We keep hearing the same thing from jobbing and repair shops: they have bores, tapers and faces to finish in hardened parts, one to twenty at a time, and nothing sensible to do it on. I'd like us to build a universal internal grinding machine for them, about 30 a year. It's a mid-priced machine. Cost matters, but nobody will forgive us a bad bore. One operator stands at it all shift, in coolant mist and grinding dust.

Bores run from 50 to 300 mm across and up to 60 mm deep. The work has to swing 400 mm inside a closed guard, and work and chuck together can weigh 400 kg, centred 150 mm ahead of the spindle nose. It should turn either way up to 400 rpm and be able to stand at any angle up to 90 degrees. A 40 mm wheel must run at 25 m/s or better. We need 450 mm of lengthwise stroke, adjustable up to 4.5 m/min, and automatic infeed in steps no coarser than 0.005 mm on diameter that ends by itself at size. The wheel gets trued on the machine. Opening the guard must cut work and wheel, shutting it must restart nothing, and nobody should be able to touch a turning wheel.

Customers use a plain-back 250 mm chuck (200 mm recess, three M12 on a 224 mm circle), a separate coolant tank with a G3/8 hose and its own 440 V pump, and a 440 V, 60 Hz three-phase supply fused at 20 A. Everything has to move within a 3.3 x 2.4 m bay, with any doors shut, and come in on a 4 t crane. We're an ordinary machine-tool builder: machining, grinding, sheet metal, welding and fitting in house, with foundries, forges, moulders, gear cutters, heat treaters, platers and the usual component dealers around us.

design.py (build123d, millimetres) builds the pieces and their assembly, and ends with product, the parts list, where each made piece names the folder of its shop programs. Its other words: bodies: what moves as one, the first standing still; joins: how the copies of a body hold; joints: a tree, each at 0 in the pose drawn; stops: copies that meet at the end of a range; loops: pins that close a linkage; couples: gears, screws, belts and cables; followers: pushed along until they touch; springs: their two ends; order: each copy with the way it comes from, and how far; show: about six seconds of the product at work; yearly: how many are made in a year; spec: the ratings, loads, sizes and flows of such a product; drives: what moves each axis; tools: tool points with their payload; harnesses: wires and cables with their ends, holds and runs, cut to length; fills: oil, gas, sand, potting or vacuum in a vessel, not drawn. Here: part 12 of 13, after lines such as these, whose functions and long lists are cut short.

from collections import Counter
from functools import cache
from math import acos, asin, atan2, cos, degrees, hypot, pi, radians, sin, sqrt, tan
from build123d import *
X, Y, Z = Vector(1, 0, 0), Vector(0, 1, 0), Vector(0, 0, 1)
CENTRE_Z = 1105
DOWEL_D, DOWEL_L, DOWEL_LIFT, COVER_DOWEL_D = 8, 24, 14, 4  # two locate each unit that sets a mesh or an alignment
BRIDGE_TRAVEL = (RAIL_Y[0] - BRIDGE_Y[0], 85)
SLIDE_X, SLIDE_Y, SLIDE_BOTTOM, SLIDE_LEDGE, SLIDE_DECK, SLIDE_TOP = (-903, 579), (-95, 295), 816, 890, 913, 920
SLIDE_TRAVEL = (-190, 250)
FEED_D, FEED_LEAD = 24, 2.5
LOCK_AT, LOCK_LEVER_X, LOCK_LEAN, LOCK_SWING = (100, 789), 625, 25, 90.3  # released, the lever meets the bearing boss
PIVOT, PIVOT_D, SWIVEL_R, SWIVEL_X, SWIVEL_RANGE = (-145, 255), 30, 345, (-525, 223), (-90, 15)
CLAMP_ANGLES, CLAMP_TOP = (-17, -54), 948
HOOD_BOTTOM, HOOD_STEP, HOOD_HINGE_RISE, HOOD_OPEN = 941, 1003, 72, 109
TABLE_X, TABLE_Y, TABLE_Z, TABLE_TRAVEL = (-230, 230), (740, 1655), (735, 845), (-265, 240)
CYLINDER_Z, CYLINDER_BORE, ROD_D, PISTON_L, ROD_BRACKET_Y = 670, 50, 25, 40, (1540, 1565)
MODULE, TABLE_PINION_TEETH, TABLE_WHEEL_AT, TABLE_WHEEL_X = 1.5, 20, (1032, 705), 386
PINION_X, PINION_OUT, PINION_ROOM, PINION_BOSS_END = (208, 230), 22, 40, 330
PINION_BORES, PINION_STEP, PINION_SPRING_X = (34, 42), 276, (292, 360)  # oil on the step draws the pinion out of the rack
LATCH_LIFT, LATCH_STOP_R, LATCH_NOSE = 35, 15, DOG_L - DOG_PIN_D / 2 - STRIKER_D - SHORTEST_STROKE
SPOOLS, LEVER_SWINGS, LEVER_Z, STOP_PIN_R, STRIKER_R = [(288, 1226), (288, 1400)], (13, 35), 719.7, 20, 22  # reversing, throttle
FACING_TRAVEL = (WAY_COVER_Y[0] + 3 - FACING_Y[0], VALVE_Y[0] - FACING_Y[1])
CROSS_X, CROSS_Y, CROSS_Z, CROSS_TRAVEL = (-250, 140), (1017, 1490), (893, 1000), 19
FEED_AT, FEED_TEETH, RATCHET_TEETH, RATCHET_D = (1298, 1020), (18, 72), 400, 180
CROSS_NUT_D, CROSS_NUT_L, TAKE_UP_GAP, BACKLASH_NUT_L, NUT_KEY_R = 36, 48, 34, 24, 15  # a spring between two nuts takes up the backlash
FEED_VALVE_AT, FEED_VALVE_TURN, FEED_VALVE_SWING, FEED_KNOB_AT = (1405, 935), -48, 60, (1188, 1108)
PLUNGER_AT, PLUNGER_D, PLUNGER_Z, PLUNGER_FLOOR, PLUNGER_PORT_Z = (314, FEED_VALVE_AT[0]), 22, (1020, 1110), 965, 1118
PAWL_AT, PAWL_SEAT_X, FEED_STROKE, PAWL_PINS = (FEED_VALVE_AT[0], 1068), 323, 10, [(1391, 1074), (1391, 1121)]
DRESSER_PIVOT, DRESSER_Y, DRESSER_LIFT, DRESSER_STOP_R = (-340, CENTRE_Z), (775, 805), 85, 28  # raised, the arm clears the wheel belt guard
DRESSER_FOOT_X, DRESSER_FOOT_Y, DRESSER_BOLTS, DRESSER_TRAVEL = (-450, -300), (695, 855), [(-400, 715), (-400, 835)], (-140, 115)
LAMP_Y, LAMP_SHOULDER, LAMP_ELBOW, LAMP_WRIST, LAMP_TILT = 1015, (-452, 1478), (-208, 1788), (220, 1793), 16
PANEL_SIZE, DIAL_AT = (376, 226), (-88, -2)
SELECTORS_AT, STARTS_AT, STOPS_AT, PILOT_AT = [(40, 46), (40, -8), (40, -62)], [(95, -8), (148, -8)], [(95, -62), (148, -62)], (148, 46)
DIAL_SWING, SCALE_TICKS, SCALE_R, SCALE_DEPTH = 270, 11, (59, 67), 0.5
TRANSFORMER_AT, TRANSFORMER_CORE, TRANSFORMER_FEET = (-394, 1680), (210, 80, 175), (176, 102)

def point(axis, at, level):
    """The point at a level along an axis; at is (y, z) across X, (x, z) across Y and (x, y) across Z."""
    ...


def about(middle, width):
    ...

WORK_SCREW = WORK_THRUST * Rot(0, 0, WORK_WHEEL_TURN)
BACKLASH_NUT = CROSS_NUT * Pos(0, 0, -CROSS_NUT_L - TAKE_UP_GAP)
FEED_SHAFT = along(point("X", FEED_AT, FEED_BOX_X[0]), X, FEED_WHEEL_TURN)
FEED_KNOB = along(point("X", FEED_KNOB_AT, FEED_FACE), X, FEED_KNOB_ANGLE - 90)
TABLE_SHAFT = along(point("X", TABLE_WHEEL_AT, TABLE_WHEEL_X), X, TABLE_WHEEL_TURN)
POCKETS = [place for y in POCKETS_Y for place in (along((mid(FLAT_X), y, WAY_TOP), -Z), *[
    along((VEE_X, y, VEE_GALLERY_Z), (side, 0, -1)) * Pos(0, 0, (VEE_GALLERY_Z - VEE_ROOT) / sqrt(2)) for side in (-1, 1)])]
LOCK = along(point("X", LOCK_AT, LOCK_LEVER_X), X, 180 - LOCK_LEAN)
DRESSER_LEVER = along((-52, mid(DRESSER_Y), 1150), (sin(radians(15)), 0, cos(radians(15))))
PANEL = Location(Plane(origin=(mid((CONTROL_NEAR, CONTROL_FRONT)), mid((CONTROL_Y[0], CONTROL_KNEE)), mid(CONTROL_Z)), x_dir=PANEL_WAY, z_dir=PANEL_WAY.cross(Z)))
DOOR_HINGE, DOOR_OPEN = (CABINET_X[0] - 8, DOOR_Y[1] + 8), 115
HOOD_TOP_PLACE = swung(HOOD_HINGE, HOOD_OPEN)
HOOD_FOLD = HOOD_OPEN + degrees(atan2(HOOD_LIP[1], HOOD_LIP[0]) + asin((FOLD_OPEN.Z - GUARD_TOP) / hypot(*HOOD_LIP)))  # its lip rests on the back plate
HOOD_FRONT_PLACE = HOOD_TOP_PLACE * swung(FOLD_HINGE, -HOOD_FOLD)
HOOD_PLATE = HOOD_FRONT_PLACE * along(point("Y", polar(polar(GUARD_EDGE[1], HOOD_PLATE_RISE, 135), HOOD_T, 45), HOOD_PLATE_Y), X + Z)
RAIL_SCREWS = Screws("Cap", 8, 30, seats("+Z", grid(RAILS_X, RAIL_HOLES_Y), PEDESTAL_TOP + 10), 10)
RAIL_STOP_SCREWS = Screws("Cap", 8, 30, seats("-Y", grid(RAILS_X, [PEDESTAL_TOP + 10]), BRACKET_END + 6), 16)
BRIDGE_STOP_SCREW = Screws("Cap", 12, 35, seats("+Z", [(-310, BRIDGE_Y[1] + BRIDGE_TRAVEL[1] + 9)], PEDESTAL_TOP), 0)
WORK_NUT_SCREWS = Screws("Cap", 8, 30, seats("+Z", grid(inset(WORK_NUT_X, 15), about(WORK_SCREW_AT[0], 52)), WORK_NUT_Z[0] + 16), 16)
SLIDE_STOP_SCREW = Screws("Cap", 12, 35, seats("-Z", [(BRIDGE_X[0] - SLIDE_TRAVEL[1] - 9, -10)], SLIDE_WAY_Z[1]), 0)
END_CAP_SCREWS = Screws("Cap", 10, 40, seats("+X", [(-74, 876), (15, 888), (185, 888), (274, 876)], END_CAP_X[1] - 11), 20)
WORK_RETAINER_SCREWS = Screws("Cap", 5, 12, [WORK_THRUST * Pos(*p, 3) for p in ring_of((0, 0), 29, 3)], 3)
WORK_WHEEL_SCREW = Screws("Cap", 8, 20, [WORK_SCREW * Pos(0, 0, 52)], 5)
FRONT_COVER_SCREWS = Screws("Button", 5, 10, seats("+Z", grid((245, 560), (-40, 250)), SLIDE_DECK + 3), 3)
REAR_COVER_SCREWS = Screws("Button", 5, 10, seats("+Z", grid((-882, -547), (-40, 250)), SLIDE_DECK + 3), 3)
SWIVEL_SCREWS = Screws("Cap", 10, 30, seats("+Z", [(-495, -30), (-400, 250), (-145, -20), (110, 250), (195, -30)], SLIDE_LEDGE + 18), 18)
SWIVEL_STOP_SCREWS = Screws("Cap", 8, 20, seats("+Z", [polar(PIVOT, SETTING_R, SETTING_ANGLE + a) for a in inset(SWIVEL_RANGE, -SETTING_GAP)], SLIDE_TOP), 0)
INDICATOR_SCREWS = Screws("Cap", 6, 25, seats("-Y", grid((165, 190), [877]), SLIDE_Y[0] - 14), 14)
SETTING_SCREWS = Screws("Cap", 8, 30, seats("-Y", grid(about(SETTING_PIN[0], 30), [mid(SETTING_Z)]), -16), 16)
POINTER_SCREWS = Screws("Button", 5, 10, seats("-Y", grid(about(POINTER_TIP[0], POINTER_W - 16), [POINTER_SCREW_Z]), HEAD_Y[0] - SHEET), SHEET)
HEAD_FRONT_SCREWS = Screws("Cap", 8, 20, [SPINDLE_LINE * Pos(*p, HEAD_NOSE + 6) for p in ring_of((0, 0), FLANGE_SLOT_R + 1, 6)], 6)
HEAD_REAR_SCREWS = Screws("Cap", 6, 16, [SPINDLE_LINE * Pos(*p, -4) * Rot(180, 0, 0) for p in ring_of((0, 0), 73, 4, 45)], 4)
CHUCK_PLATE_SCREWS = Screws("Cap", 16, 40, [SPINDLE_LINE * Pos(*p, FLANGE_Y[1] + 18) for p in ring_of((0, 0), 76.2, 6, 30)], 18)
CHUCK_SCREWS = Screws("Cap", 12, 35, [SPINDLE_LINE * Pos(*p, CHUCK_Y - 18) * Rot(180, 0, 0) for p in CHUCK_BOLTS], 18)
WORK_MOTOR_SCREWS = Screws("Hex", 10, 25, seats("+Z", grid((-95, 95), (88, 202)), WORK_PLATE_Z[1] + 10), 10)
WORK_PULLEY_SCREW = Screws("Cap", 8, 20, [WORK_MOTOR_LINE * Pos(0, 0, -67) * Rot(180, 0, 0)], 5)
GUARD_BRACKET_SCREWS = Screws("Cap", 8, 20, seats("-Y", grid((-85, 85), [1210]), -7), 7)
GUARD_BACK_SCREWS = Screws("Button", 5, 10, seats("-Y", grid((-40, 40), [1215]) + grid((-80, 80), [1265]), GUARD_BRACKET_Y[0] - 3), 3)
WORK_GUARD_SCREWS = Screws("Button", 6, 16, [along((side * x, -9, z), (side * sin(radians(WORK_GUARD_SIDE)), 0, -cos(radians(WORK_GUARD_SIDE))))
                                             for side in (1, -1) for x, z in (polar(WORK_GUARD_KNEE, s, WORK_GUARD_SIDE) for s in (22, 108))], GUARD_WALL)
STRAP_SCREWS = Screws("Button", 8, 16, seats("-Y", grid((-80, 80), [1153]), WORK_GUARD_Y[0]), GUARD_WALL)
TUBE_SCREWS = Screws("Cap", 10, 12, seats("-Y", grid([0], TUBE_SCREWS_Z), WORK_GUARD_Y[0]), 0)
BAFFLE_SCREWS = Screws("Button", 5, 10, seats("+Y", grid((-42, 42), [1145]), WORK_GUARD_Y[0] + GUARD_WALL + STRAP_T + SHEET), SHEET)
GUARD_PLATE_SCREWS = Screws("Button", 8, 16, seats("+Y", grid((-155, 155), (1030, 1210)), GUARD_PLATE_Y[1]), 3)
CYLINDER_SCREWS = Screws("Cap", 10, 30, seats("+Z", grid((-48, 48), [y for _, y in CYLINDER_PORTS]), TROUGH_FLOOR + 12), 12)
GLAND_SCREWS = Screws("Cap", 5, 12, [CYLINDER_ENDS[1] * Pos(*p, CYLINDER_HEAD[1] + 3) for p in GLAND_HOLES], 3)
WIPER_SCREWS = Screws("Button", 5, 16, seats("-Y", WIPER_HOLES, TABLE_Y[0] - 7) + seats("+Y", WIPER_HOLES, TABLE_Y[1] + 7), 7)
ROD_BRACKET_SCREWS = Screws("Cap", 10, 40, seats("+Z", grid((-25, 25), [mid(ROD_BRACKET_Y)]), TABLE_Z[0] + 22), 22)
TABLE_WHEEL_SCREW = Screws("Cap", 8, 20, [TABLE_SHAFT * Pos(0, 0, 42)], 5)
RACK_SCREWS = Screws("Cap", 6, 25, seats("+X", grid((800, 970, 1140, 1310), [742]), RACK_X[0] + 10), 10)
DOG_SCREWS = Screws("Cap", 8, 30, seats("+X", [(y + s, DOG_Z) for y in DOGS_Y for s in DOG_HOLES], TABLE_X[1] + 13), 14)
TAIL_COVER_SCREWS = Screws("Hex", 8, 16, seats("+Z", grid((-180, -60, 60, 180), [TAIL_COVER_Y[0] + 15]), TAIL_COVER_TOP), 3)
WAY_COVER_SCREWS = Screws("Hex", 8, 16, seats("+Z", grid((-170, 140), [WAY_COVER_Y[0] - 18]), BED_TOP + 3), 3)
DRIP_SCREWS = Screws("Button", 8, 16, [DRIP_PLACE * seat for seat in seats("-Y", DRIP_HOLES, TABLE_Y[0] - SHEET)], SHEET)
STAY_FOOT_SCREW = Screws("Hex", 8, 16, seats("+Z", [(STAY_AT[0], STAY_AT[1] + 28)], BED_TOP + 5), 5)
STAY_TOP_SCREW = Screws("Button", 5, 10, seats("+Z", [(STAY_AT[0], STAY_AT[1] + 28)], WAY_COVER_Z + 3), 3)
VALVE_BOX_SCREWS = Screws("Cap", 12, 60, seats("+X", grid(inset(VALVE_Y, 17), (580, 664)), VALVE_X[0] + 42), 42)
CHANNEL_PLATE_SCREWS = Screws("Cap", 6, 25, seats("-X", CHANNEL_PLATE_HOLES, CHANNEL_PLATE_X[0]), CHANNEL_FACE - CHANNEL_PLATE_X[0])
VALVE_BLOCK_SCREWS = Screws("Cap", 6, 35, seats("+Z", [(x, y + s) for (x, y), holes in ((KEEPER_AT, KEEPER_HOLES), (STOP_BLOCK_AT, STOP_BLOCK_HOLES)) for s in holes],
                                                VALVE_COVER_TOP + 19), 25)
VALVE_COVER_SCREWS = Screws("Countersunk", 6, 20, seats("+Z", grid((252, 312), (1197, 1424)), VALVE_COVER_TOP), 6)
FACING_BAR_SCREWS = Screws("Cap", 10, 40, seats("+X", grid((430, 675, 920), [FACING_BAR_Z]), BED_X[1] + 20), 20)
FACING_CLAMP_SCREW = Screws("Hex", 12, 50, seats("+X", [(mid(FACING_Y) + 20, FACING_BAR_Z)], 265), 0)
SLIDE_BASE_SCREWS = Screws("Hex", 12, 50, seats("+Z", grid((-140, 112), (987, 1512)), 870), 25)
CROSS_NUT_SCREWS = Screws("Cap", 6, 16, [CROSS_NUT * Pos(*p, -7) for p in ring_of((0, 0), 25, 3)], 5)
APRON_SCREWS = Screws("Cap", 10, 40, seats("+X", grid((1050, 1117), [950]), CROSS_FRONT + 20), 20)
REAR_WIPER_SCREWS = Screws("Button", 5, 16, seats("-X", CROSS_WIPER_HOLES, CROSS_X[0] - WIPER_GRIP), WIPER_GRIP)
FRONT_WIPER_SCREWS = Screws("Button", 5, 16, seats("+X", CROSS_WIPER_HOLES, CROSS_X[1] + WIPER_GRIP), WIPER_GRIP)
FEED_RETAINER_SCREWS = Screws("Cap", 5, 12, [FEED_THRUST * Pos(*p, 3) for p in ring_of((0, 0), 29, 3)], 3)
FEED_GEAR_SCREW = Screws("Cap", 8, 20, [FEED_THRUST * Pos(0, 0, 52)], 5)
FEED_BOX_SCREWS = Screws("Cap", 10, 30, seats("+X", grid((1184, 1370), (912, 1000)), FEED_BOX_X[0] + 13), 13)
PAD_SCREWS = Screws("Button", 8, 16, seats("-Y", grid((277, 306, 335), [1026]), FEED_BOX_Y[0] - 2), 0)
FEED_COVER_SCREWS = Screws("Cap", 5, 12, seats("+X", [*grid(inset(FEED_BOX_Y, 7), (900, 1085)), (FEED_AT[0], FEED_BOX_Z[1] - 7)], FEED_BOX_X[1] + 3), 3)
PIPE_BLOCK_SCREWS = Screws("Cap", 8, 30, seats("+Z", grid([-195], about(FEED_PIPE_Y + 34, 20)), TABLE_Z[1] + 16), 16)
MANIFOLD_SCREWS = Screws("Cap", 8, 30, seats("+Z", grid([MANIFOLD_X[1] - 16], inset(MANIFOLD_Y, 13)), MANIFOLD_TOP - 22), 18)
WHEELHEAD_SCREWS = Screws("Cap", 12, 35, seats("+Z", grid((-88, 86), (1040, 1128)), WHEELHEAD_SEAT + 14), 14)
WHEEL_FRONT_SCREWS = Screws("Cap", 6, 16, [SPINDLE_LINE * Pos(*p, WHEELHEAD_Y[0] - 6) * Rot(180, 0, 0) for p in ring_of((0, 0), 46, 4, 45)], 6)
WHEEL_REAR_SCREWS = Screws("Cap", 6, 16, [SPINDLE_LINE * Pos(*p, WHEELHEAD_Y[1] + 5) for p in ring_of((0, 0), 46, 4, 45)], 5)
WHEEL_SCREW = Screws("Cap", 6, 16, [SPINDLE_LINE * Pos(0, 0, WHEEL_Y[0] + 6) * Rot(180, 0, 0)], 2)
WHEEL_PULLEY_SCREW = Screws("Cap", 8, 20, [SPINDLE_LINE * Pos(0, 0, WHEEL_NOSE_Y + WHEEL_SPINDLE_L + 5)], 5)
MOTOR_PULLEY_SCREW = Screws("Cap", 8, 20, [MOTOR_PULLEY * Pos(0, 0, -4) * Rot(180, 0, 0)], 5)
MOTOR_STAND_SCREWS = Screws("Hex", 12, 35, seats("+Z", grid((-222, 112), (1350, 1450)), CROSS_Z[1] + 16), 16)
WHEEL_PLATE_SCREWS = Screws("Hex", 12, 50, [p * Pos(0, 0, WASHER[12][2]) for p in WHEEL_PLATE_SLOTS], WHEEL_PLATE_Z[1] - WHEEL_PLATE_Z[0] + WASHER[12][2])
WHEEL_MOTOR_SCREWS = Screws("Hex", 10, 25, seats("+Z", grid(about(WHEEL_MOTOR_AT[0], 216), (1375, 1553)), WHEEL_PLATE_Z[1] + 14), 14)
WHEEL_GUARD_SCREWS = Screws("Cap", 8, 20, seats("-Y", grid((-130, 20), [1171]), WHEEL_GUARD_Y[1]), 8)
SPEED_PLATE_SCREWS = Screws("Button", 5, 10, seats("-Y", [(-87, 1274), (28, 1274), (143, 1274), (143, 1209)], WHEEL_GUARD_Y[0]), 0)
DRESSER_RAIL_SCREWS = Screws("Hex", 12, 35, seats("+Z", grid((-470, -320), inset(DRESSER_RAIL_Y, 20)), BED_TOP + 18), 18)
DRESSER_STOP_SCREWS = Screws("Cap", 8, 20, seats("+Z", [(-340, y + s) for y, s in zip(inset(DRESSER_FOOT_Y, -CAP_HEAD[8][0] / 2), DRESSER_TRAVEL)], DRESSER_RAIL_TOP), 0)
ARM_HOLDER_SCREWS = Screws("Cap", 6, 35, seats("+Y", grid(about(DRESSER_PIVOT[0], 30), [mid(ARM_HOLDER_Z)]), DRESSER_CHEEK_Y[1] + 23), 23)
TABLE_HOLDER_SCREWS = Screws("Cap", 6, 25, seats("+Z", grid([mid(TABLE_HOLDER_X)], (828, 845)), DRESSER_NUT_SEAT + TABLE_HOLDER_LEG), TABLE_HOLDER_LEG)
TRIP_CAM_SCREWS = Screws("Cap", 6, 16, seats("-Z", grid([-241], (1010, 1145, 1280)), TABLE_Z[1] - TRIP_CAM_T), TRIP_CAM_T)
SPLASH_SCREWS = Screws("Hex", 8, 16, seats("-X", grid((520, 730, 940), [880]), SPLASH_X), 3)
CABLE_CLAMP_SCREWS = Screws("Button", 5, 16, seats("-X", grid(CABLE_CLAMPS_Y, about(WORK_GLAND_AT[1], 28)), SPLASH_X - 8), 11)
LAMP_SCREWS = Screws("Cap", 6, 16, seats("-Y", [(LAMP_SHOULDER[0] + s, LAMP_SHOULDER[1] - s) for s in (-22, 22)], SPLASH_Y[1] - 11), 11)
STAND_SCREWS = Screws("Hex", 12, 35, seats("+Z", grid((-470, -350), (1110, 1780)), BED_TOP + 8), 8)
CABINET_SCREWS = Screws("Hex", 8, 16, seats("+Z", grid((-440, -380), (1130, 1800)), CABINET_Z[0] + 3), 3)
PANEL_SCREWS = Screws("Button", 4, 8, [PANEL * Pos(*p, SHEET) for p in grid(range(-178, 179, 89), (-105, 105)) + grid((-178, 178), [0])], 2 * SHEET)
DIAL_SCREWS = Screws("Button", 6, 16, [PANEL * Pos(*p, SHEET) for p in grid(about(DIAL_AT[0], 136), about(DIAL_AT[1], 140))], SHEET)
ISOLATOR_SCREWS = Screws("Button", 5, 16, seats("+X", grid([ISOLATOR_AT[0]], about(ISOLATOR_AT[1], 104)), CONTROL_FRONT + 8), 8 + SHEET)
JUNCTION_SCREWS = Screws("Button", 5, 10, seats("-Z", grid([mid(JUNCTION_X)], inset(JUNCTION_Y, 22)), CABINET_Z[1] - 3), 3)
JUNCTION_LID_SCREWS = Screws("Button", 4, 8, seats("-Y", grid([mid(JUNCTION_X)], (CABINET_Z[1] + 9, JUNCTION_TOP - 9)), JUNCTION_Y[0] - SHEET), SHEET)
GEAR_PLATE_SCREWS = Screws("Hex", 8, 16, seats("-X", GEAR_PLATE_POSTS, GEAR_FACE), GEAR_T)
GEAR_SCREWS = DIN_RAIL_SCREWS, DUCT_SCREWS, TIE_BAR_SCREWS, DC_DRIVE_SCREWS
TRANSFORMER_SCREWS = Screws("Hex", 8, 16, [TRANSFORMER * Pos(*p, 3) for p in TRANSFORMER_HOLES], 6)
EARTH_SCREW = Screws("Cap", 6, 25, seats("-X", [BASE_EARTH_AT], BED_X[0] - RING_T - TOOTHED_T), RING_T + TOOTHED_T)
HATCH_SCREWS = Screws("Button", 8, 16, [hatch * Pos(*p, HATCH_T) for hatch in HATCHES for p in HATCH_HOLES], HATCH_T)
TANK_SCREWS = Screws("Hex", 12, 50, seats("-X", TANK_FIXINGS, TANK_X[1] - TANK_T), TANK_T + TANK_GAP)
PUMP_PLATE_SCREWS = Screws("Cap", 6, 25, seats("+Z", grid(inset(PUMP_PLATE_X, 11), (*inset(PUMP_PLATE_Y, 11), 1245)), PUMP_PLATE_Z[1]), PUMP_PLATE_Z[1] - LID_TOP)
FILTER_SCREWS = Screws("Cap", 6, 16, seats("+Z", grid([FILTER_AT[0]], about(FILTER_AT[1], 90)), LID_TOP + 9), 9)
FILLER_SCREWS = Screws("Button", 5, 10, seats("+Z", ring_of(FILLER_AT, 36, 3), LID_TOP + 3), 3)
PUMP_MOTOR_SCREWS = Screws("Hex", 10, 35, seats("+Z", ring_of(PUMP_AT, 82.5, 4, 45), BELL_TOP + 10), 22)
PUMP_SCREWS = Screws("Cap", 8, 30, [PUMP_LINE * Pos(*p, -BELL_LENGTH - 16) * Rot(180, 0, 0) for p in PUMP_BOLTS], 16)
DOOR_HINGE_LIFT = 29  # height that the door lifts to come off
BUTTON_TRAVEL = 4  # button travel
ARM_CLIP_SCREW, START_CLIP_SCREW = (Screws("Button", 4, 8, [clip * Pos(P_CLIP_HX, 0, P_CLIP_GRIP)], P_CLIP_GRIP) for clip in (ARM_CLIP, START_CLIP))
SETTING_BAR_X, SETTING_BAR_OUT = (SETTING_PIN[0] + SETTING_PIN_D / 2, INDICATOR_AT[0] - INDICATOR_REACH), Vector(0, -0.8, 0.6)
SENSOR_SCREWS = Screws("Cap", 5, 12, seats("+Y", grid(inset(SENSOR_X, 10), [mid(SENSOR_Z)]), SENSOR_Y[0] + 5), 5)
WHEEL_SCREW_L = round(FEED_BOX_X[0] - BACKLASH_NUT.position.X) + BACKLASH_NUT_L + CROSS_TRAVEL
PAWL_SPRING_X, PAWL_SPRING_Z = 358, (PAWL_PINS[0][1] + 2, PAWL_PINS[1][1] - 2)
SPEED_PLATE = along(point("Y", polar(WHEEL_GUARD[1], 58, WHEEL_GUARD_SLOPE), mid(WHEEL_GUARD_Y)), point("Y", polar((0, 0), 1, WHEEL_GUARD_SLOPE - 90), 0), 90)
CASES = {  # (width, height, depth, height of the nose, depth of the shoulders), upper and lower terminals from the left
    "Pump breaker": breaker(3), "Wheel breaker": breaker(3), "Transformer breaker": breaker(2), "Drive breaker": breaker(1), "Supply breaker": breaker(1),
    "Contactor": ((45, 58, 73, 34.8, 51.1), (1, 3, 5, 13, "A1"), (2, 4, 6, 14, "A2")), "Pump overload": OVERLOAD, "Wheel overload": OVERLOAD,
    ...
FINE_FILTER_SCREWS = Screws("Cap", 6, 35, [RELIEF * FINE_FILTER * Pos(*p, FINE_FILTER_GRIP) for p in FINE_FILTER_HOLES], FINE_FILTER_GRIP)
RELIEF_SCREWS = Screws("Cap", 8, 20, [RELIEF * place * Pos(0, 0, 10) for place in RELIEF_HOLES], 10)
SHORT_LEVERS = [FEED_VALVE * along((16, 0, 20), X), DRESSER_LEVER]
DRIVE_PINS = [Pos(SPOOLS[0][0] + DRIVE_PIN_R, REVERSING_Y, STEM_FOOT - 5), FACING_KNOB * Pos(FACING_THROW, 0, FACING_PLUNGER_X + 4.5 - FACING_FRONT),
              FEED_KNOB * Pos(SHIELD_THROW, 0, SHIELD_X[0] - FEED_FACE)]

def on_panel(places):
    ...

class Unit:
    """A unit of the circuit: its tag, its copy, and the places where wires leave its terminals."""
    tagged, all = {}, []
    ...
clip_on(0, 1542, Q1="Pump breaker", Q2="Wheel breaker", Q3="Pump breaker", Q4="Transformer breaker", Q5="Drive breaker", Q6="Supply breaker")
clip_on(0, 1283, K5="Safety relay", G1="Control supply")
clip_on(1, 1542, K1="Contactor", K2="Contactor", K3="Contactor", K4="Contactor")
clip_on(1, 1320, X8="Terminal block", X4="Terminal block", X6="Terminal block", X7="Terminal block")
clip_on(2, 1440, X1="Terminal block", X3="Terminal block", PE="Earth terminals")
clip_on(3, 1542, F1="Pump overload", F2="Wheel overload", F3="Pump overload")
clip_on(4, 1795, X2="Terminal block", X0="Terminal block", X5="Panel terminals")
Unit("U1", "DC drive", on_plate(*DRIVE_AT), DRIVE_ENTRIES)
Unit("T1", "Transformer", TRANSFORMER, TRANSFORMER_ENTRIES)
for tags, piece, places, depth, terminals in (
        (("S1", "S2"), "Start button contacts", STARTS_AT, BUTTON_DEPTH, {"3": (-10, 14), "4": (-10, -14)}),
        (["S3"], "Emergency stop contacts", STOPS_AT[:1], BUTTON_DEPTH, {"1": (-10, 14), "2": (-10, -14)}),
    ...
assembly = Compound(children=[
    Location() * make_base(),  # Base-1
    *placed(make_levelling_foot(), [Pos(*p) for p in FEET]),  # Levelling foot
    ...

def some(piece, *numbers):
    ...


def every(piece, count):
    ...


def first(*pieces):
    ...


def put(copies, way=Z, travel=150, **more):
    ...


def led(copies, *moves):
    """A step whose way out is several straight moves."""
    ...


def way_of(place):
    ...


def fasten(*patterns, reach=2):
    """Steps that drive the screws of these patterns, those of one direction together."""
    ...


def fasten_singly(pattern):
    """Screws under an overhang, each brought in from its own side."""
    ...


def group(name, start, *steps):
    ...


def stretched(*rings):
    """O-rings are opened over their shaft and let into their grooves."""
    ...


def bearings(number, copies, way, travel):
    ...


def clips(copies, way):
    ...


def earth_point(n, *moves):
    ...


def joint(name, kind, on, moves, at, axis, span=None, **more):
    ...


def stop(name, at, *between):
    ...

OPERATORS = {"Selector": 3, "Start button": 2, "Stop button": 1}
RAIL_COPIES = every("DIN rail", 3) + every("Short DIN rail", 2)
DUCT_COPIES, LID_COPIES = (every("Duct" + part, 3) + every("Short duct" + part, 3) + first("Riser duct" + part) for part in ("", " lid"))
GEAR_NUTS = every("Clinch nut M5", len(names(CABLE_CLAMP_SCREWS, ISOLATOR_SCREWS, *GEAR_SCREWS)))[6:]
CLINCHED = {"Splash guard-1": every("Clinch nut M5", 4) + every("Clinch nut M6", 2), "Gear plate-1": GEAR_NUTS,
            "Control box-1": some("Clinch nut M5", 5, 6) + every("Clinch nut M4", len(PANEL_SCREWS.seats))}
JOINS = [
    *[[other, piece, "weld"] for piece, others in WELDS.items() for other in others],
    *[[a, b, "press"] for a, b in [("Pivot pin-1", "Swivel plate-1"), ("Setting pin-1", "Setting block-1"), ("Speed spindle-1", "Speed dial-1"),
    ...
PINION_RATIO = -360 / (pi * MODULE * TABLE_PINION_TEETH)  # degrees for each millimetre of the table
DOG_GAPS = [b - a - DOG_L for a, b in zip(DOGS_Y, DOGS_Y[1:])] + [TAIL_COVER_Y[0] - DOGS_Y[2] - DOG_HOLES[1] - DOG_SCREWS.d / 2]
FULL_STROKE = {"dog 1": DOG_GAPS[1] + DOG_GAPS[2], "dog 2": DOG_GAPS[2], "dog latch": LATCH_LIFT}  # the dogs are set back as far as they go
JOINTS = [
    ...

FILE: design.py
    joint("speed dial", "hinge", "frame", "speed dial", on_panel([DIAL_AT])[0].position, way_of(PANEL), about(0, DIAL_SWING)),
    *[joint(f"selector {k + 1}", "hinge", "frame", f"selector {k + 1}", p.position, way_of(PANEL), (-45, 45)) for k, p in enumerate(on_panel(SELECTORS_AT))],
    *[joint(f"{name} {k + 1}", "slide", "frame", f"{name} {k + 1}", p.position, -way_of(PANEL), (0, BUTTON_TRAVEL))
      for name, places in (("start", STARTS_AT), ("stop", STOPS_AT)) for k, p in enumerate(on_panel(places))],
    joint("lamp elbow", "hinge", "frame", "lamp arm", point("Y", LAMP_ELBOW, LAMP_Y), Y, (-60, 40), holds_by=first("Lamp post", "Lamp arm")),
    joint("lamp wrist", "hinge", "lamp arm", "lamp head", point("Y", LAMP_WRIST, LAMP_Y), Y, (-30, 110), holds_by=first("Lamp arm", "Lamp head")),
]
STOPS = [
    *[stop("table", end, "Piston-1", head) for end, head in zip(TABLE_TRAVEL, first("Cylinder cap", "Cylinder head"))],
    stop("table handwheel.slide", 0, "Table pinion-1", "Valve box-1"), stop("table handwheel.slide", PINION_OUT, "Table pinion-1", "Pinion bush-1"),
    *[stop("dog latch", end, "Dog latch-1", "Stop pin-4") for end in (0, LATCH_LIFT)],
    stop("latch dog", DOG_GAPS[0], "Latch dog-1", "Dog-1"), stop("dog 1", -DOG_GAPS[0], "Dog-1", "Latch dog-1"), stop("dog 1", FULL_STROKE["dog 1"], "Dog-1", "Dog-2"),
    stop("dog 2", -DOG_GAPS[1], "Dog-2", "Dog-1"), stop("dog 2", DOG_GAPS[2], DOG_SCREWS.names[-1], "Tail cover-1"),
    stop("slide lock", -LOCK_SWING, "Lock lever-1", "End cap-1"),
    stop("wheel slide", CROSS_TRAVEL, "Wheel slide-1", "Slide base-1"), stop("wheel slide", -CROSS_TRAVEL, "Slide apron-1", "Slide base-1"),
    *[stop("feed stroke", end, "Pawl screw-1", "Feed box-1") for end in (0, FEED_STROKE)],
    *[stop("feed valve", end, "Cover dowel-3", "Feed cover-1") for end in (-FEED_VALVE_SWING, 0)],
    stop("bridge", BRIDGE_TRAVEL[0], "Bridge-1", "Rail stop-1"), stop("bridge", BRIDGE_TRAVEL[1], "Bridge-1", *BRIDGE_STOP_SCREW.names),
    stop("work slide", SLIDE_TRAVEL[0], "End cap-1", "Bridge-1"), stop("work slide", SLIDE_TRAVEL[1], *SLIDE_STOP_SCREW.names, "Bridge-1"),
    *[stop("swivel", end, "Setting pin-1", screw) for end, screw in zip(SWIVEL_RANGE, SWIVEL_STOP_SCREWS.names)],
    stop("hood", 0, "Hood top-1", "Guard plate-1"), stop("hood", HOOD_OPEN, "Hood top-1", "Guard plate-1"),
    stop("hood front", 0, "Hood front-1", "Guard plate-1"), stop("hood front", HOOD_FOLD + 45, "Hood front-1", "Hood top-1"),
    *[stop("facing stop", end, "Facing stop-1", other) for end, other in zip(FACING_TRAVEL, first("Way cover", "Valve box"))],
    *[stop("dresser stand", end, "Dresser stand-1", screw) for end, screw in zip(DRESSER_TRAVEL, DRESSER_STOP_SCREWS.names)],
    *[stop("dresser", end, "Stop pin-3", "Dresser stand-1") for end in (0, DRESSER_LIFT)],
    *[stop(lever, end, f"Stop pin-{k + 1}", "Valve cover-1") for k, lever in enumerate(("reversing lever", "throttle lever")) for end in about(0, 2 * LEVER_SWINGS[k])],
    *[stop("door", end, "Cabinet door-1", "Cabinet back-1") for end in (0, DOOR_OPEN)],
]
COUPLES = [
    {"follows": "table handwheel.turn", "drive": "table", "ratio": PINION_RATIO, "between": first("Table pinion", "Rack")},  # under power, oil draws it out of mesh
    {"follows": "wheel screw", "drive": "wheel feed", "ratio": -FEED_TEETH[0] / FEED_TEETH[1], "between": first("Feed gear", "Feed shaft")},
    *[{"follows": "wheel slide", "drive": "wheel screw", "ratio": -FEED_LEAD / 360, "between": first(nut, "Wheel screw")} for nut in ("Wheel nut", "Backlash nut")],
    {"follows": "work slide", "drive": "work feed", "ratio": FEED_LEAD / 360, "between": first("Work nut", "Work screw")},
    {"follows": "wheel spindle", "drive": "wheel motor", "between": first("Wheel pulley", "Wheel motor pulley"), "belt": "Wheel belt-1"},
    {"follows": "work spindle", "drive": "work motor", "between": first("Work pulley", "Work motor pulley"), "belt": "Work belt-1"},
]
FOLLOWERS = [
    {"joint": "reversing spool", "between": ["Reversing spool-1", "Stop pin-5"], "pushed": True},
    {"joint": "detent", "between": first("Detent ball", "Reversing stem"), "toward": 1},
    {"joint": "throttle catch", "between": first("Catch ball", "Valve cover"), "toward": 1},
    {"joint": "start switch", "between": ["Switch plunger-3", "Striker pin-2"], "toward": 1},
    {"joint": "arm switch", "between": first("Switch plunger", "Dresser arm"), "toward": 1},
    {"joint": "table switch", "between": ["Switch plunger-2", "Trip cam-1"], "toward": 1},
    {"joint": "pawl", "between": first("Feed pawl", "Pawl shield", "Ratchet"), "toward": -1},  # each stroke also turns the wheel feed by 0 to 5 teeth
]
LOOPS = [
    {"between": ["facing plunger", "facing knob"], "type": "slot", "at": DRIVE_PINS[1].position + X * 3, "axis": X, "along": Z},
    {"between": ["pawl shield", "feed knob"], "type": "slot", "at": DRIVE_PINS[2].position + X * 1.5, "axis": X, "along": FEED_KNOB.x_axis.direction},
]
SPRINGS = [
    {"copy": "Pinion spring-1", "from": ["table pinion", point("X", TABLE_WHEEL_AT, PINION_SPRING_X[0])], "to": ["frame", point("X", TABLE_WHEEL_AT, PINION_SPRING_X[1])]},
    {"copy": "Backlash spring-1", "from": ["wheel slide", BACKLASH_NUT.position], "to": ["wheel slide", BACKLASH_NUT.position + X * TAKE_UP_GAP]},
    {"copy": "Feed spring-1", "from": ["table", (*PLUNGER_AT, PLUNGER_FLOOR)], "to": ["feed plunger", (*PLUNGER_AT, PLUNGER_Z[0])]},
    {"copy": "Pawl spring-1", "from": ["pawl", (PAWL_SPRING_X, PAWL_PINS[0][0], PAWL_SPRING_Z[0])], "to": ["table", (PAWL_SPRING_X, PAWL_PINS[1][0], PAWL_SPRING_Z[1])]},
]
OIL_BAR = 10
FEED_THRUST_N = round(OIL_BAR * pi / 40 * PLUNGER_D ** 2)
DRIVES = [
    {"joint": "table", "by": first("Cylinder cap", "Piston"), "rated": round(OIL_BAR * pi / 40 * (CYLINDER_BORE ** 2 - ROD_D ** 2)),
     "peak": round(OIL_BAR * pi / 40 * CYLINDER_BORE ** 2), "speed": 92},
    {"joint": "feed stroke", "by": first("Feed box", "Feed plunger"), "rated": FEED_THRUST_N, "peak": FEED_THRUST_N, "speed": 50},
    {"joint": "wheel motor", "by": first("Wheel motor", "Wheel motor shaft"), "rated": 10.1, "peak": 22, "speed": 3500 * 6},
    {"joint": "work motor", "by": first("Work motor", "Work motor shaft"), "rated": 3.0, "peak": 6, "speed": 3450 * 6},
    {"joint": "oil pump", "by": first("Pump motor", "Pump motor shaft"), "rated": 3.1, "peak": 6, "speed": 1150 * 6},
]

PANEL_OUT, HOOD_OUT = way_of(PANEL), HOOD_FRONT_PLACE.x_axis.direction
ORDER = [
    {"put": ["Base-1"]}, put(every("Levelling foot", 3), -Z, 50),
    put(every("Seating rail", 2)), *fasten(RAIL_SCREWS), put(["Name plate-2", "Type plate-1"], X),

    # oil unit
    group("relief block", "Relief block-1", put(some("Main fitting", 4, 5), -Z), put("Hose stud-3", X), put("Taper plug-15", -Y), put("Way oil elbow-2", -Y), put("Taper plug-5", Y),
          put(first("Relief valve", "Pressure gauge")), put("Dump pipe-1", -Z)),
    group("pump", "Bell housing-1", put(first("Pump", "Pump shaft"), -Z), *fasten(PUMP_SCREWS), put("Coupling-1"), put(first("Pump motor", "Pump motor shaft"))),
    group("pump unit", "Pump plate-1", put("@pump", Z, 250), *fasten_singly(PUMP_MOTOR_SCREWS), put("Suction elbow-1", -Y), put("Strainer-1", -Z),
          put("Main fitting-3", Y), put("Delivery pipe-1", Y), put("@relief block", Z, 300), *fasten(RELIEF_SCREWS)),
    group("pressure filter", "Pressure filter-1", put(some("Face seal", 3, 4), X)),
    group("tank", "Tank shell-1", put("Weld boss-2", -Z), put("Tank back-1", X), put("Tank end-1", -Y), put("Tank end-2", Y), put("Tank lid-1")),
    group("oil unit", "@tank", put([*every("Hose grommet", 3), "Tube grommet-1"], X, 20), put("Drain plug-1", -Z), put("Level gauge-1", -X),
          *[led(nut, X * 40, Z * 350) for nut in some("Nut M10", 8, 9)],
          put(first("Return filter", "Filler", "Drain elbow", "Tank gasket")), *fasten(FILTER_SCREWS, FILLER_SCREWS), led("Filter stud-1", X * 20, Z * 100),
          put("@pump unit", Z, 400), *fasten(PUMP_PLATE_SCREWS), put("@pressure filter", -X), *fasten(FINE_FILTER_SCREWS)),
    put(every("Tank spacer", 5), -X), put("@oil unit", -X), *fasten(TANK_SCREWS), put(every("Bulkhead elbow", 3)), put("Hose stud-4", -Z, 620),

    # cylinder, facing stop and valve box
    group("piston", "Piston rod-1", put("Piston-1", -Y), put("Set screw M6x12-2"), stretched("Piston seal-1")),
    group("cylinder", "Cylinder tube-1", stretched(*every("Tube seal", 2)), put("@piston", Y, 320), put("Cylinder head-1", Y, 420), put("Cylinder cap-1", -Y),
          put(every("Tie rod", 4), -Y, 620), put(every("Tie nut", 4), -Y), put("Rod seal-1", Y, 360), put("Gland plate-1", Y, 360), *fasten(GLAND_SCREWS),
          put(every("Cylinder stud", 2), -Z), put(some("Restrictor", 11, 12)), put("Rod bracket-1", Y), put("Nut M16-5", Y)),
    put("@cylinder"), *fasten(CYLINDER_SCREWS),
    group("facing knob", "Facing knob-1", put("Stop pin-6", -X)),
    group("facing stop", "Facing bar-1", put("Facing stop-1", -Y, 250), *fasten(FACING_CLAMP_SCREW), put("Facing plunger-1", Y), put("@facing knob", X), put("Keeper pin-1", -Y)),
    put("@facing stop", X, 250), *fasten(FACING_BAR_SCREWS),
    *[group(f"lever {n}", f"Lever block-{n}", put([f"Stop pin-{n}", *catch], -Z), put(f"Valve lever-{n}", X), put(f"Ball knob-{n}", X), *more)
      for n, catch, more in ((1, [], []), (2, first("Throttle catch", "Catch ball"), [put("Striker pin-2", -X)]))],
    *[group(f"bush {n}", f"Spool bush-{n}", stretched(f"Bush seal-{n}")) for n in (1, 2)],
    group("reversing stem", "Reversing stem-1", put("Stop pin-5", -Z), stretched("Stem seal-1")),
    group("throttle spool", "Throttle spool-1", stretched("Stem seal-2")),
    group("table pinion", "Table pinion-1", stretched(*first("Journal seal", "Pinion seal"))),
    group("stop block", "Stop block-1", put("Lever stop-1", -Y)),
    group("valve box", "Valve box-1", put("Cover stay-1"), *fasten(STAY_FOOT_SCREW), put(some("Taper plug", 16, 17, 18), X), put(some("Taper plug", 13, 14), Y), put("Feed jet-1", -Z),
          put("@table pinion", X), put("Pinion spring-1", X), put("Pinion bush-1", X),
          put("Key 5-2", TABLE_SHAFT.x_axis.direction, 20), put("Handwheel-2", X), put("End washer-2", X), *fasten(TABLE_WHEEL_SCREW),
          put("Reversing spool-1"), put("@reversing stem"), put("@throttle spool"), put("@bush 1"), put("@bush 2"), put("Valve cover-1"),
          put(first("Detent", "Detent ball"), -X), put("Channel gasket-1", -X), put("Channel plate-1", -X), *fasten(CHANNEL_PLATE_SCREWS), put(every("Hose stud", 2), -X),
          put("P-clip-8", -X), *fasten(START_CLIP_SCREW), put(["Limit switch-3", "Switch plunger-3"]), put("Switch nut-1"),
          put(first("Valve block", "Wave washer")), put("@stop block"), *fasten(VALVE_COVER_SCREWS, VALVE_BLOCK_SCREWS), put("@lever 1"), put("@lever 2"), put("Striker pin-1"),
          put(["Hose loop-1", "Taper plug-4", *every("Main fitting", 2), *every("Small fitting", 2)], -Z), put(every("Main pipe", 2) + every("Pilot pipe", 2), -Z)),
    put(every("Dowel", 2), X), put("@valve box", X, 200), *fasten(VALVE_BOX_SCREWS), led(every("Hose union", 2) + every("Pilot union", 2), -X * 100, -Z * 500),
    put("Hatch cover-1", -X), put("Hatch cover-2", Y), *fasten(HATCH_SCREWS),

    # table
    group("latch dog", "Latch dog-1", put("Stop pin-4", X)),
    group("table", "Table-1", *[put(f"Restrictor-{k + 1}", way_of(place)) for k, place in enumerate(POCKETS)], put(every("Taper plug", 2), Y), put("Taper plug-3"),
          put("Way oil elbow-1", -X), put("Rack-1", X), *fasten(RACK_SCREWS), put("Dog nut-1", -Y, 300), put("Dog nut-2", Y, 320), put("Dog nut-3", Y, 200),
          put("@latch dog", X), put(every("Dog", 2), X), put(every("Dog pin", 2), X), *fasten(DOG_SCREWS), put("Dog latch-1", X), put("Latch pin-1", X),
          *[put(f"{piece}-{n}", way) for n, way in ((1, -Y), (2, Y)) for piece in ("Table wiper", "Wiper plate")], *fasten(WIPER_SCREWS)),
    put("@table"), *fasten(ROD_BRACKET_SCREWS), put(first("Tail cover", "Drip tray")), *fasten(TAIL_COVER_SCREWS, DRIP_SCREWS),
    group("way cover", "Way cover-1", put("Gauge rest-1")), put("@way cover"), *fasten(WAY_COVER_SCREWS, STAY_TOP_SCREW),

    # wheel slide and feed box
    group("slide base", "Slide base-1", put("Taper plug-6", X), put(["Taper plug-7", "Face seal-1"], -Z)),
    put(some("Dowel", 3, 4)), put("@slide base"), *fasten(SLIDE_BASE_SCREWS), put(some("Dowel", 5, 6), X),
    group("wheel slide", "Wheel slide-1", put(["Keeper pin-2", *some("Dowel", 7, 8)]), put("Backlash nut-1", X), put("Backlash spring-1", X), put("Wheel nut-1", X), *fasten(CROSS_NUT_SCREWS),
          put(some("Restrictor", 7, 8, 9, 10), -Z), put(["Taper plug-10", "Oil nipple-3"], Y), put(some("Taper plug", 11, 12), -X),
          put("Slide wiper-2", X), put("Slide wiper plate-2", X), *fasten(FRONT_WIPER_SCREWS)),
    put("@wheel slide", -X, 450), put("Wheel gib-1", -X, 400), put(some("Gib screw", 5, 6, 7), Y, 70), put(some("Nut M10", 5, 6, 7), Y, 20),
    put("Slide wiper-1", -X), put("Slide wiper plate-1", -X), *fasten(REAR_WIPER_SCREWS), put("Trip cam-1", -X), *fasten(TRIP_CAM_SCREWS),
    put("Slide apron-1", X), *fasten(APRON_SCREWS),
    group("wheel screw", "Wheel screw-1", *bearings(7204, (3, 4), X, 100), put("Lock nut M20-2", X), put("Key 5-3")),
    put("@wheel screw", X, WHEEL_SCREW_L + 10), put("Retainer-2", X), *fasten(FEED_RETAINER_SCREWS),
    group("pawl", "Feed pawl-1", put("Pawl pin-1", X)), group("feed plunger", "Feed plunger-1", stretched(*every("Plunger seal", 2))),
    group("feed box", "Feed box-1", put("Taper plug-8", -Z), put(["Taper plug-9", "Sintered bush-1"], -X), put(["Anchor pin-1", *every("Cover dowel", 2)], X), put("Feed spring-1", Z, 200), put("@feed plunger"),
          put("Plunger plug-1"), put("@pawl", X), put("Pawl screw-1", X), put("Pawl spring-1", X), put(some("Small fitting", 3, 4), Y, 30)),

    put("@feed box", X), *fasten(FEED_BOX_SCREWS), put("Feed gear-1", X), put("End washer-3", X), *fasten(FEED_GEAR_SCREW), put("Feed shaft-1", X),
    put("Feed sleeve-1", X, 200), put("Key 6-2", FEED_SHAFT.x_axis.direction, 15), put("Ratchet-1", X, 200),
    group("feed valve", "Feed valve-1", put("Cover dowel-3", -X), put("Short lever-1", way_of(SHORT_LEVERS[0])), stretched(*every("Feed seal", 2))),
    group("feed knob", "Feed knob-1", put("Stop pin-7", -X), stretched("Feed seal-3")),
    group("feed cover", "Feed cover-1", put("Feed bush-1", -X), put("@feed valve", X), put("@feed knob", X), stretched(*every("Circlip", 2)), put("Pawl shield-1", -X)),
    put("@feed cover", X, 250), *fasten(FEED_COVER_SCREWS), put("Ball knob-3", way_of(SHORT_LEVERS[0])),
    put(some("Key 6", 3, 4), FEED_SHAFT.x_axis.direction, 15), put("Feed dial-1", X), put("Feed handwheel-1", X), put(["Feed hub knob-1", "Handle-2"], X),
    put("Feed handle-1", X),
    put(every("Feed pipe", 2), Y, 30), put("Pipe block-1", -X), *fasten(PIPE_BLOCK_SCREWS, PAD_SCREWS), put(every("Feed elbow", 2), -X),
    put("Face seal-2"), put("Way oil manifold-1"), *fasten(MANIFOLD_SCREWS), put("Hose nipple-1", -X, 60), put(["Hose nipple-2", *every("Oil cup", 3)]),

    # wheelhead and its drive
    group("wheel spindle", "Wheel spindle-1", put("Slinger-1", Y, 300), *bearings(7008, (1, 2), Y, 300), put("Inner spacer-1", Y, 300), put("Outer spacer-1", Y, 300),
          *bearings(7008, (3, 4), Y, 150), put("Slinger-2", Y), put("Lock nut M40-1", Y)),
    group("guard plate", "Wheel guard plate-1", put("Pulley shroud-1", -Y), put("Shroud end-1", -Y)),
    group("wheelhead", "Wheelhead-1", put("Rating plate-1", X), put("@wheel spindle", -Y, 300), put("Wheel front cap-1", -Y), put("Wheel rear cap-1", Y),
          *fasten(WHEEL_FRONT_SCREWS, WHEEL_REAR_SCREWS), put("Key 8-1"), put("Key 8-3", -Z), put("Wheel pulley-1", Y), put("Wide end washer-1", Y), *fasten(WHEEL_PULLEY_SCREW),
          put("Quill-1", -Y), put("Grinding wheel-1", -Y), put("Wheel washer-1", -Y), *fasten(WHEEL_SCREW)),
    put("Motor stand-1"), *fasten(MOTOR_STAND_SCREWS), put("Wheel motor plate-1"), put(some("Washer M12", 5, 6, 7, 8)), *fasten(WHEEL_PLATE_SCREWS),
    put(first("Wheel motor", "Wheel motor shaft")), *fasten_singly(WHEEL_MOTOR_SCREWS), put("@guard plate", -Y),
    put(WHEEL_GUARD_SCREWS.names[0], -Y, 120), led(WHEEL_GUARD_SCREWS.names[1], -Y * 25, Z * 60, -Y * 100),
    put("Key 8-2"), put("Wheel motor pulley-1", -Y), put("Wide end washer-2", -Y), *fasten(MOTOR_PULLEY_SCREW),
    led("@wheelhead", Z * DOWEL_LIFT, -Y * 300), *fasten(WHEELHEAD_SCREWS), {"put": ["Wheel belt-1"], "in_place": "wound"},  # endless, slipped over its pulleys
    put(every("Guard post", 2), -Y), put("Wheel belt guard-1", -Y), put(every("Star knob", 2), -Y), *fasten(SPEED_PLATE_SCREWS), put("Rating plate-2", way_of(SPEED_PLATE), 50),

    # bridge and work slide
    group("work screw", "Work screw-1", put("Brake disc-1", X)),
    group("end cap", "End cap-1", put("@work screw", -X), put("Lock screw-1", -X), *bearings(7204, (1, 2), X, 100), put("Lock nut M20-1", X), put("Retainer-1", X),
          *fasten(WORK_RETAINER_SCREWS), put("Lock lever-1", LOCK.x_axis.direction)),
    put(some("Bridge T-bolt", 2, 4), -Y, 580), put(some("Bridge T-bolt", 1, 3), -Y, 300), put("Bridge-1"),
    *[led(some(piece, n, n + 2), Z * lift, Y * out) for piece, lift in (("Washer M16", 28), ("Nut M16", 25)) for n, out in ((1, -100), (2, 100))],
    put(every("Rail stop", 2)), *fasten(RAIL_STOP_SCREWS, BRIDGE_STOP_SCREW),
    put("Work nut-1"), *fasten(WORK_NUT_SCREWS), put("Work slide-1", X, 1320), put("Work gib-1", X, 950),
    put(every("Gib screw", 4), -Y), put(every("Nut M10", 4), -Y), put(some("Dowel", 9, 10), -Y), *fasten(SLIDE_STOP_SCREW),
    put("@end cap", X, 560), *fasten(END_CAP_SCREWS),
    put("Key 5-1", WORK_SCREW.x_axis.direction, 20), put("Handwheel-1", X), put(first("End washer", "Handle"), X), *fasten(WORK_WHEEL_SCREW),
    put(first("Swivel plate", "Front slide cover", "Rear slide cover")), *fasten(SWIVEL_SCREWS, FRONT_COVER_SCREWS, REAR_COVER_SCREWS, SWIVEL_STOP_SCREWS), put("Pivot pin-1"),
    put("Indicator bracket-1", -Y), *fasten(INDICATOR_SCREWS), put("Dial indicator-1"), put("Set screw M6x12-1", -Y), put(every("Oil nipple", 2), Y, 30),
    *[put(f"Clamp T-bolt-{n}", Y, 30, turn={"at": (*PIVOT, SLIDE_TOP), "axis": Z, "angle": 10 - CLAMP_ANGLES[n - 1]}) for n in (2, 1)],

    # workhead
    group("front cap", "Head front cap-1", put("Front seal-1", Y)), group("rear cap", "Head rear cap-1", put("Rear seal-1", -Y)),
    group("work spindle", "Work spindle-1", put("@front cap", -Y, 450), *bearings(7020, (2, 1), -Y, 420), put("Work spacer-1", -Y, 380),
          *bearings(7016, (2, 1), -Y, 170), put("Lock nut M80-1", -Y)),
    group("belt guard", "Work belt guard-1", put("Tube strap-1", Y), put("Guard baffle-1", Y), *fasten(STRAP_SCREWS, TUBE_SCREWS, BAFFLE_SCREWS)),
    group("workhead", "Workhead-1", put(first("Name plate", "Notice plate"), X), put("@work spindle", Y, 440), *fasten(HEAD_FRONT_SCREWS),
          put("Key 20-1", Z, 20), put("@rear cap", -Y), *fasten(HEAD_REAR_SCREWS), put("Guard bracket-1", -Y), *fasten(GUARD_BRACKET_SCREWS),
          put("Guard back-1", -Y), *fasten(GUARD_BACK_SCREWS), put("Work pulley-1", -Y), put("Lock nut M60-1", -Y),
          put("Index pointer-1", -Y), *fasten(POINTER_SCREWS), put("Setting block-1", -Y), *fasten(SETTING_SCREWS), put("Setting pin-1", -Z)),
    put("@workhead"), put(every("Washer M12", 2), Z, 22), put(every("Nut M12", 2), Z, 20), put("Setting bar-1", SETTING_BAR_OUT),
    put(every("Jack stud", 3)), put(some("Nut M12", 5, 6, 7)), put("Work motor plate-1"), put(some("Nut M12", 8, 9, 10)),
    put(first("Work motor", "Work motor shaft"), Y, 400), *fasten_singly(WORK_MOTOR_SCREWS), put("Key 6-1"), put("Work motor pulley-1", -Y), put("End washer-4", -Y),
    *fasten(WORK_PULLEY_SCREW),
    {"put": ["Work belt-1"], "in_place": "wound"}, put("@belt guard", -Y), *fasten(WORK_GUARD_SCREWS),  # the belt is endless, slipped on and jacked tight
    group("hood top", "Hood top-1", put(every("Hood rib", 3), -way_of(HOOD_TOP_PLACE))),
    group("hood front", "Hood front-1", put("Hood end-1", Y), put("Hood rim-1", -Y), put("Hood handle-1", HOOD_OUT), put("Hood plate-1", way_of(HOOD_PLATE))),
    group("chuck guard", "Guard plate-1", put([*every("Guard brace", 2), "Weld boss-1"], -Y), put([*first("Guard wall", "Sensor pad"), *every("Clip stud", 2)], Y),
          *clips((1, 2), Y), put([*some("Clip stud", 3, 4), "Cord gland-3"], -X), *clips((3, 4), -X), led("Cord gland nut-3", X * 20, Y * 320),
          *[put([f"Hood hinge {part}-{n}" for part in ("pin", "socket")], -X) for n in (1, 2)], put("@hood top"),
          *[put([f"Hood hinge {part}-{n}" for part in ("pin", "socket")], X) for n in (3, 4)], put("@hood front")),
    put("@chuck guard", Y, 80), *fasten(GUARD_PLATE_SCREWS, reach=330),
    put("Chuck plate-1", Y), *fasten(CHUCK_PLATE_SCREWS, reach=230), put(["Chuck body-1", *every("Chuck jaw", 3)], Y),
    *[led(name, -Y * 53, (seat.position.X, 0, seat.position.Z - CENTRE_Z), Y * 320) for name, seat in zip(CHUCK_SCREWS.names, CHUCK_SCREWS.seats)], put("Workpiece-1", Y),
    put(first("Coolant cock", "Cock handle"), -Y), put("Hood sensor-1", Y, 350), *fasten(SENSOR_SCREWS, reach=12), led("Coolant hose-1", Y * 20, (X + Z) * 60, X * 600),

    # dresser, splash guard and lamp
    put("Dresser rail-1"), *fasten(DRESSER_RAIL_SCREWS), put("Clamp T-bolt-3", Y, 300), put("Clamp T-bolt-4", Y, 200), put("Dresser stand-1"),
    put(some("Washer M12", 3, 4)), put(some("Nut M12", 3, 4)), *fasten(DRESSER_STOP_SCREWS),
    *[group(f"{name.lower()} switch", f"{name} switch holder-1", put([f"Limit switch-{n}", f"Switch plunger-{n}"], -way), put(f"Switch nut-{n + 1}", way))
      for n, name, way in ((1, "Arm", Z), (2, "Table", X))],
    put("@arm switch", Y, 60), put("@table switch"), put("P-clip-7", Y, 30), *fasten(ARM_HOLDER_SCREWS, TABLE_HOLDER_SCREWS, ARM_CLIP_SCREW),
    group("dresser arm", "Dresser arm-1", put("Stop pin-3", -Y), put("Diamond-1", X), put("Set screw M6x12-3", -Y),
          put("Short lever-2", way_of(DRESSER_LEVER)), put("Ball knob-4", way_of(DRESSER_LEVER))),
    put("@dresser arm", Y, 15), put("Disc spring-1", Y), put("Disc spring-2", Y), put("Dresser pin-1", Y),
    group("splash guard", "Splash guard-1", put(every("Clinch nut M5", 4), X), put(every("Clinch nut M6", 2), Y), put(some("Clip stud", 5, 6), -X), *clips((5, 6), -X),
          put(some("Cord gland", 6, 7), -X), put(some("Cord gland nut", 6, 7), X)),
    put("@splash guard", -X, 250), *fasten(SPLASH_SCREWS), put(first("Lamp post", "Lamp arm", "Lamp head"), -Y), *fasten(LAMP_SCREWS),
    put(every("Cable clamp", 2), -X), *fasten(CABLE_CLAMP_SCREWS),

    # cabinet
    group("gear plate", "Gear plate-1", put(GEAR_NUTS, X), put([*RAIL_COPIES, *DUCT_COPIES[:-1], *every("Tie bar", 2), "DC drive-1"], -X), put("Riser duct-1", -X),
          *fasten(*GEAR_SCREWS), *[put([unit.copy for unit in Unit.all[k::2] if unit.piece in CASES], -X) for k in (0, 1)]),
    group("panel", "Control panel-1", *[put([f"{head}-{n + 1}", f"{head} knob-{n + 1}"], PANEL_OUT) for head, count in OPERATORS.items() for n in range(count)],
          *[put(every(f"{head} {part}", count), -PANEL_OUT) for part in ("nut", "contacts") for head, count in OPERATORS.items()],
          put("Pilot lamp-1", PANEL_OUT), put(first("Emergency stop", "Emergency stop knob"), PANEL_OUT), put(first("Pilot lamp holder", "Emergency stop contacts"), -PANEL_OUT),
          put(first("Speed control", "Speed spindle"), -PANEL_OUT), *fasten(DIAL_SCREWS), put("Speed dial-1", PANEL_OUT)),
    group("control roof", "Control roof-1", put("Tie mount-1", -Z)),
    group("control box", "Control box-1", put(CLINCHED["Control box-1"][:2], -X, 450), put(CLINCHED["Control box-1"][2:], -PANEL_OUT, 20), put("Control floor-1", -Z),
          put("@control roof")),
    group("door", "Cabinet door-1", put(every("Door hinge socket", 2), Y), *earth_point(4, X * 60), put(first("Latch body", "Latch handle"), -X),
          put(first("Latch nut", "Door seal"), X), put("Latch cam-1", X)),
    group("cabinet floor", "Cabinet floor-1", *earth_point(1, Z * 30), *earth_point(2, -Z * 30)),
    group("cabinet", "Cabinet shell-1", put(every("Plate post", 4), -X, 260), *earth_point(3, -X * 260), put("@cabinet floor", -Z), put("Cabinet roof-1"),
          put("Cabinet back-1", -X), put("Door collar-1", -X), put("Door collar-2", -X), put("@control box", X), put(every("Door hinge pin", 2), -X)),
    group("stand", "Cabinet stand-1", put(every("Stand gusset", 2), -X, 220)),
    put("@stand"), led(STAND_SCREWS.names[::2], Z * 45, STAND_SCREWS.seats[1].position - STAND_SCREWS.seats[0].position, -X * 300),
    led(STAND_SCREWS.names[1::2], Z * 45, -X * 300), put("Earth washer-5", -X, 22), *fasten(EARTH_SCREW), put("@cabinet"), *fasten(CABINET_SCREWS, reach=100),
    put([*every("Eye bolt", 2), "Junction box-1"]), *fasten(JUNCTION_SCREWS, reach=200), led("Edge strip-1", -X * 100, (0, -200, -200), -X * 250),
    *[led(f"Nut M12-{n}", -Z * 200, Y * inward, -X * 250) for n, inward in ((11, 150), (12, -150))],
    put(every("Gland", 2)), put("Gland-3", Y), put([*every("Motor gland", 2), "Coolant outlet-1"], -Z, 100), put(["Motor gland-3", "Cord gland-2"], -Y, 100),
    led("Cord gland-1", -Y * 10, X * 150), led("Gland nut-1", -Z * 100, Y * 200, (350, -100, 0)), led("Gland nut-2", Z * 100, -Y * 250, (350, -100, 0)),
    led(["Gland nut-3", *every("Cord gland nut", 2)], Y * 150, -X * 300), led(some("Gland nut", 4, 5), Z * 150, -X * 200),
    put(some("Cord gland", 4, 5), -Y, 100), led(some("Cord gland nut", 4, 5), Y * 150, -X * 300),
    put("Cord gland-8", -Z, 100), led("Cord gland nut-8", Z * 150, -X * 200), put("Cord gland-9", -X, 60),
    put("@gear plate", -X, 300), *fasten(GEAR_PLATE_SCREWS), led("Transformer-1", -X * 55, Z * 70, -X * 250),
    *[led(name, Z * 90, Y * (seat.position.Y - TRANSFORMER_AT[1]) / 2, -X * 300) for name, seat in zip(TRANSFORMER_SCREWS.names, TRANSFORMER_SCREWS.seats)],
    put(first("Isolator", "Isolator handle"), X), *fasten(ISOLATOR_SCREWS), put("@panel", PANEL_OUT), *fasten(PANEL_SCREWS), put(LID_COPIES, -X, 220),
    put("Junction lid-1", -Y, 50), *fasten(JUNCTION_LID_SCREWS), led("@door", Z * (DOOR_HINGE_LIFT + 1), -X * 100),
]


def running(seconds):
    return {"work motor": 2400 * seconds, "wheel motor": -1200 * seconds, "oil pump": 800 * seconds}


IN, OUT = about(0, 2 * LEVER_SWINGS[0])  # the reversing lever, as the table runs; the dogs throw it by its striker
SHOW = [
    {"move": {"hood front": HOOD_FOLD, "dresser": DRESSER_LIFT, "slide lock": -LOCK_SWING, "throttle lever": -LEVER_SWINGS[1]}, "seconds": 0.8},
    {"move": {"swivel": -20, "work feed": 360 * 60 / FEED_LEAD, "table": 100, "dog latch": LATCH_LIFT}, "seconds": 1},
    {"move": {"swivel": 0, "work feed": 0, "table": 0, "latch dog": 316}, "seconds": 1},
    {"move": {"hood": HOOD_OPEN, "bridge": 80, "slide lock": 0, "reversing lever": IN, "throttle lever": 20, "wheel feed": -1440}, "seconds": 0.8},
    {"move": {"table": -164, "wheel feed": -2880, **running(1.8)}, "seconds": 1.8, "steady": True},
    {"move": {"table": -170, "dog latch": 0, "reversing lever": OUT, "feed stroke": FEED_STROKE, **running(2)}, "seconds": 0.2, "steady": True},
    {"move": {"table": -141, **running(2.5)}, "seconds": 0.5, "steady": True},
    {"move": {"table": -134, "reversing lever": IN, "feed stroke": 0, **running(2.7)}, "seconds": 0.2, "steady": True},
    {"move": {"table": -164, **running(3.2)}, "seconds": 0.5, "steady": True},
]
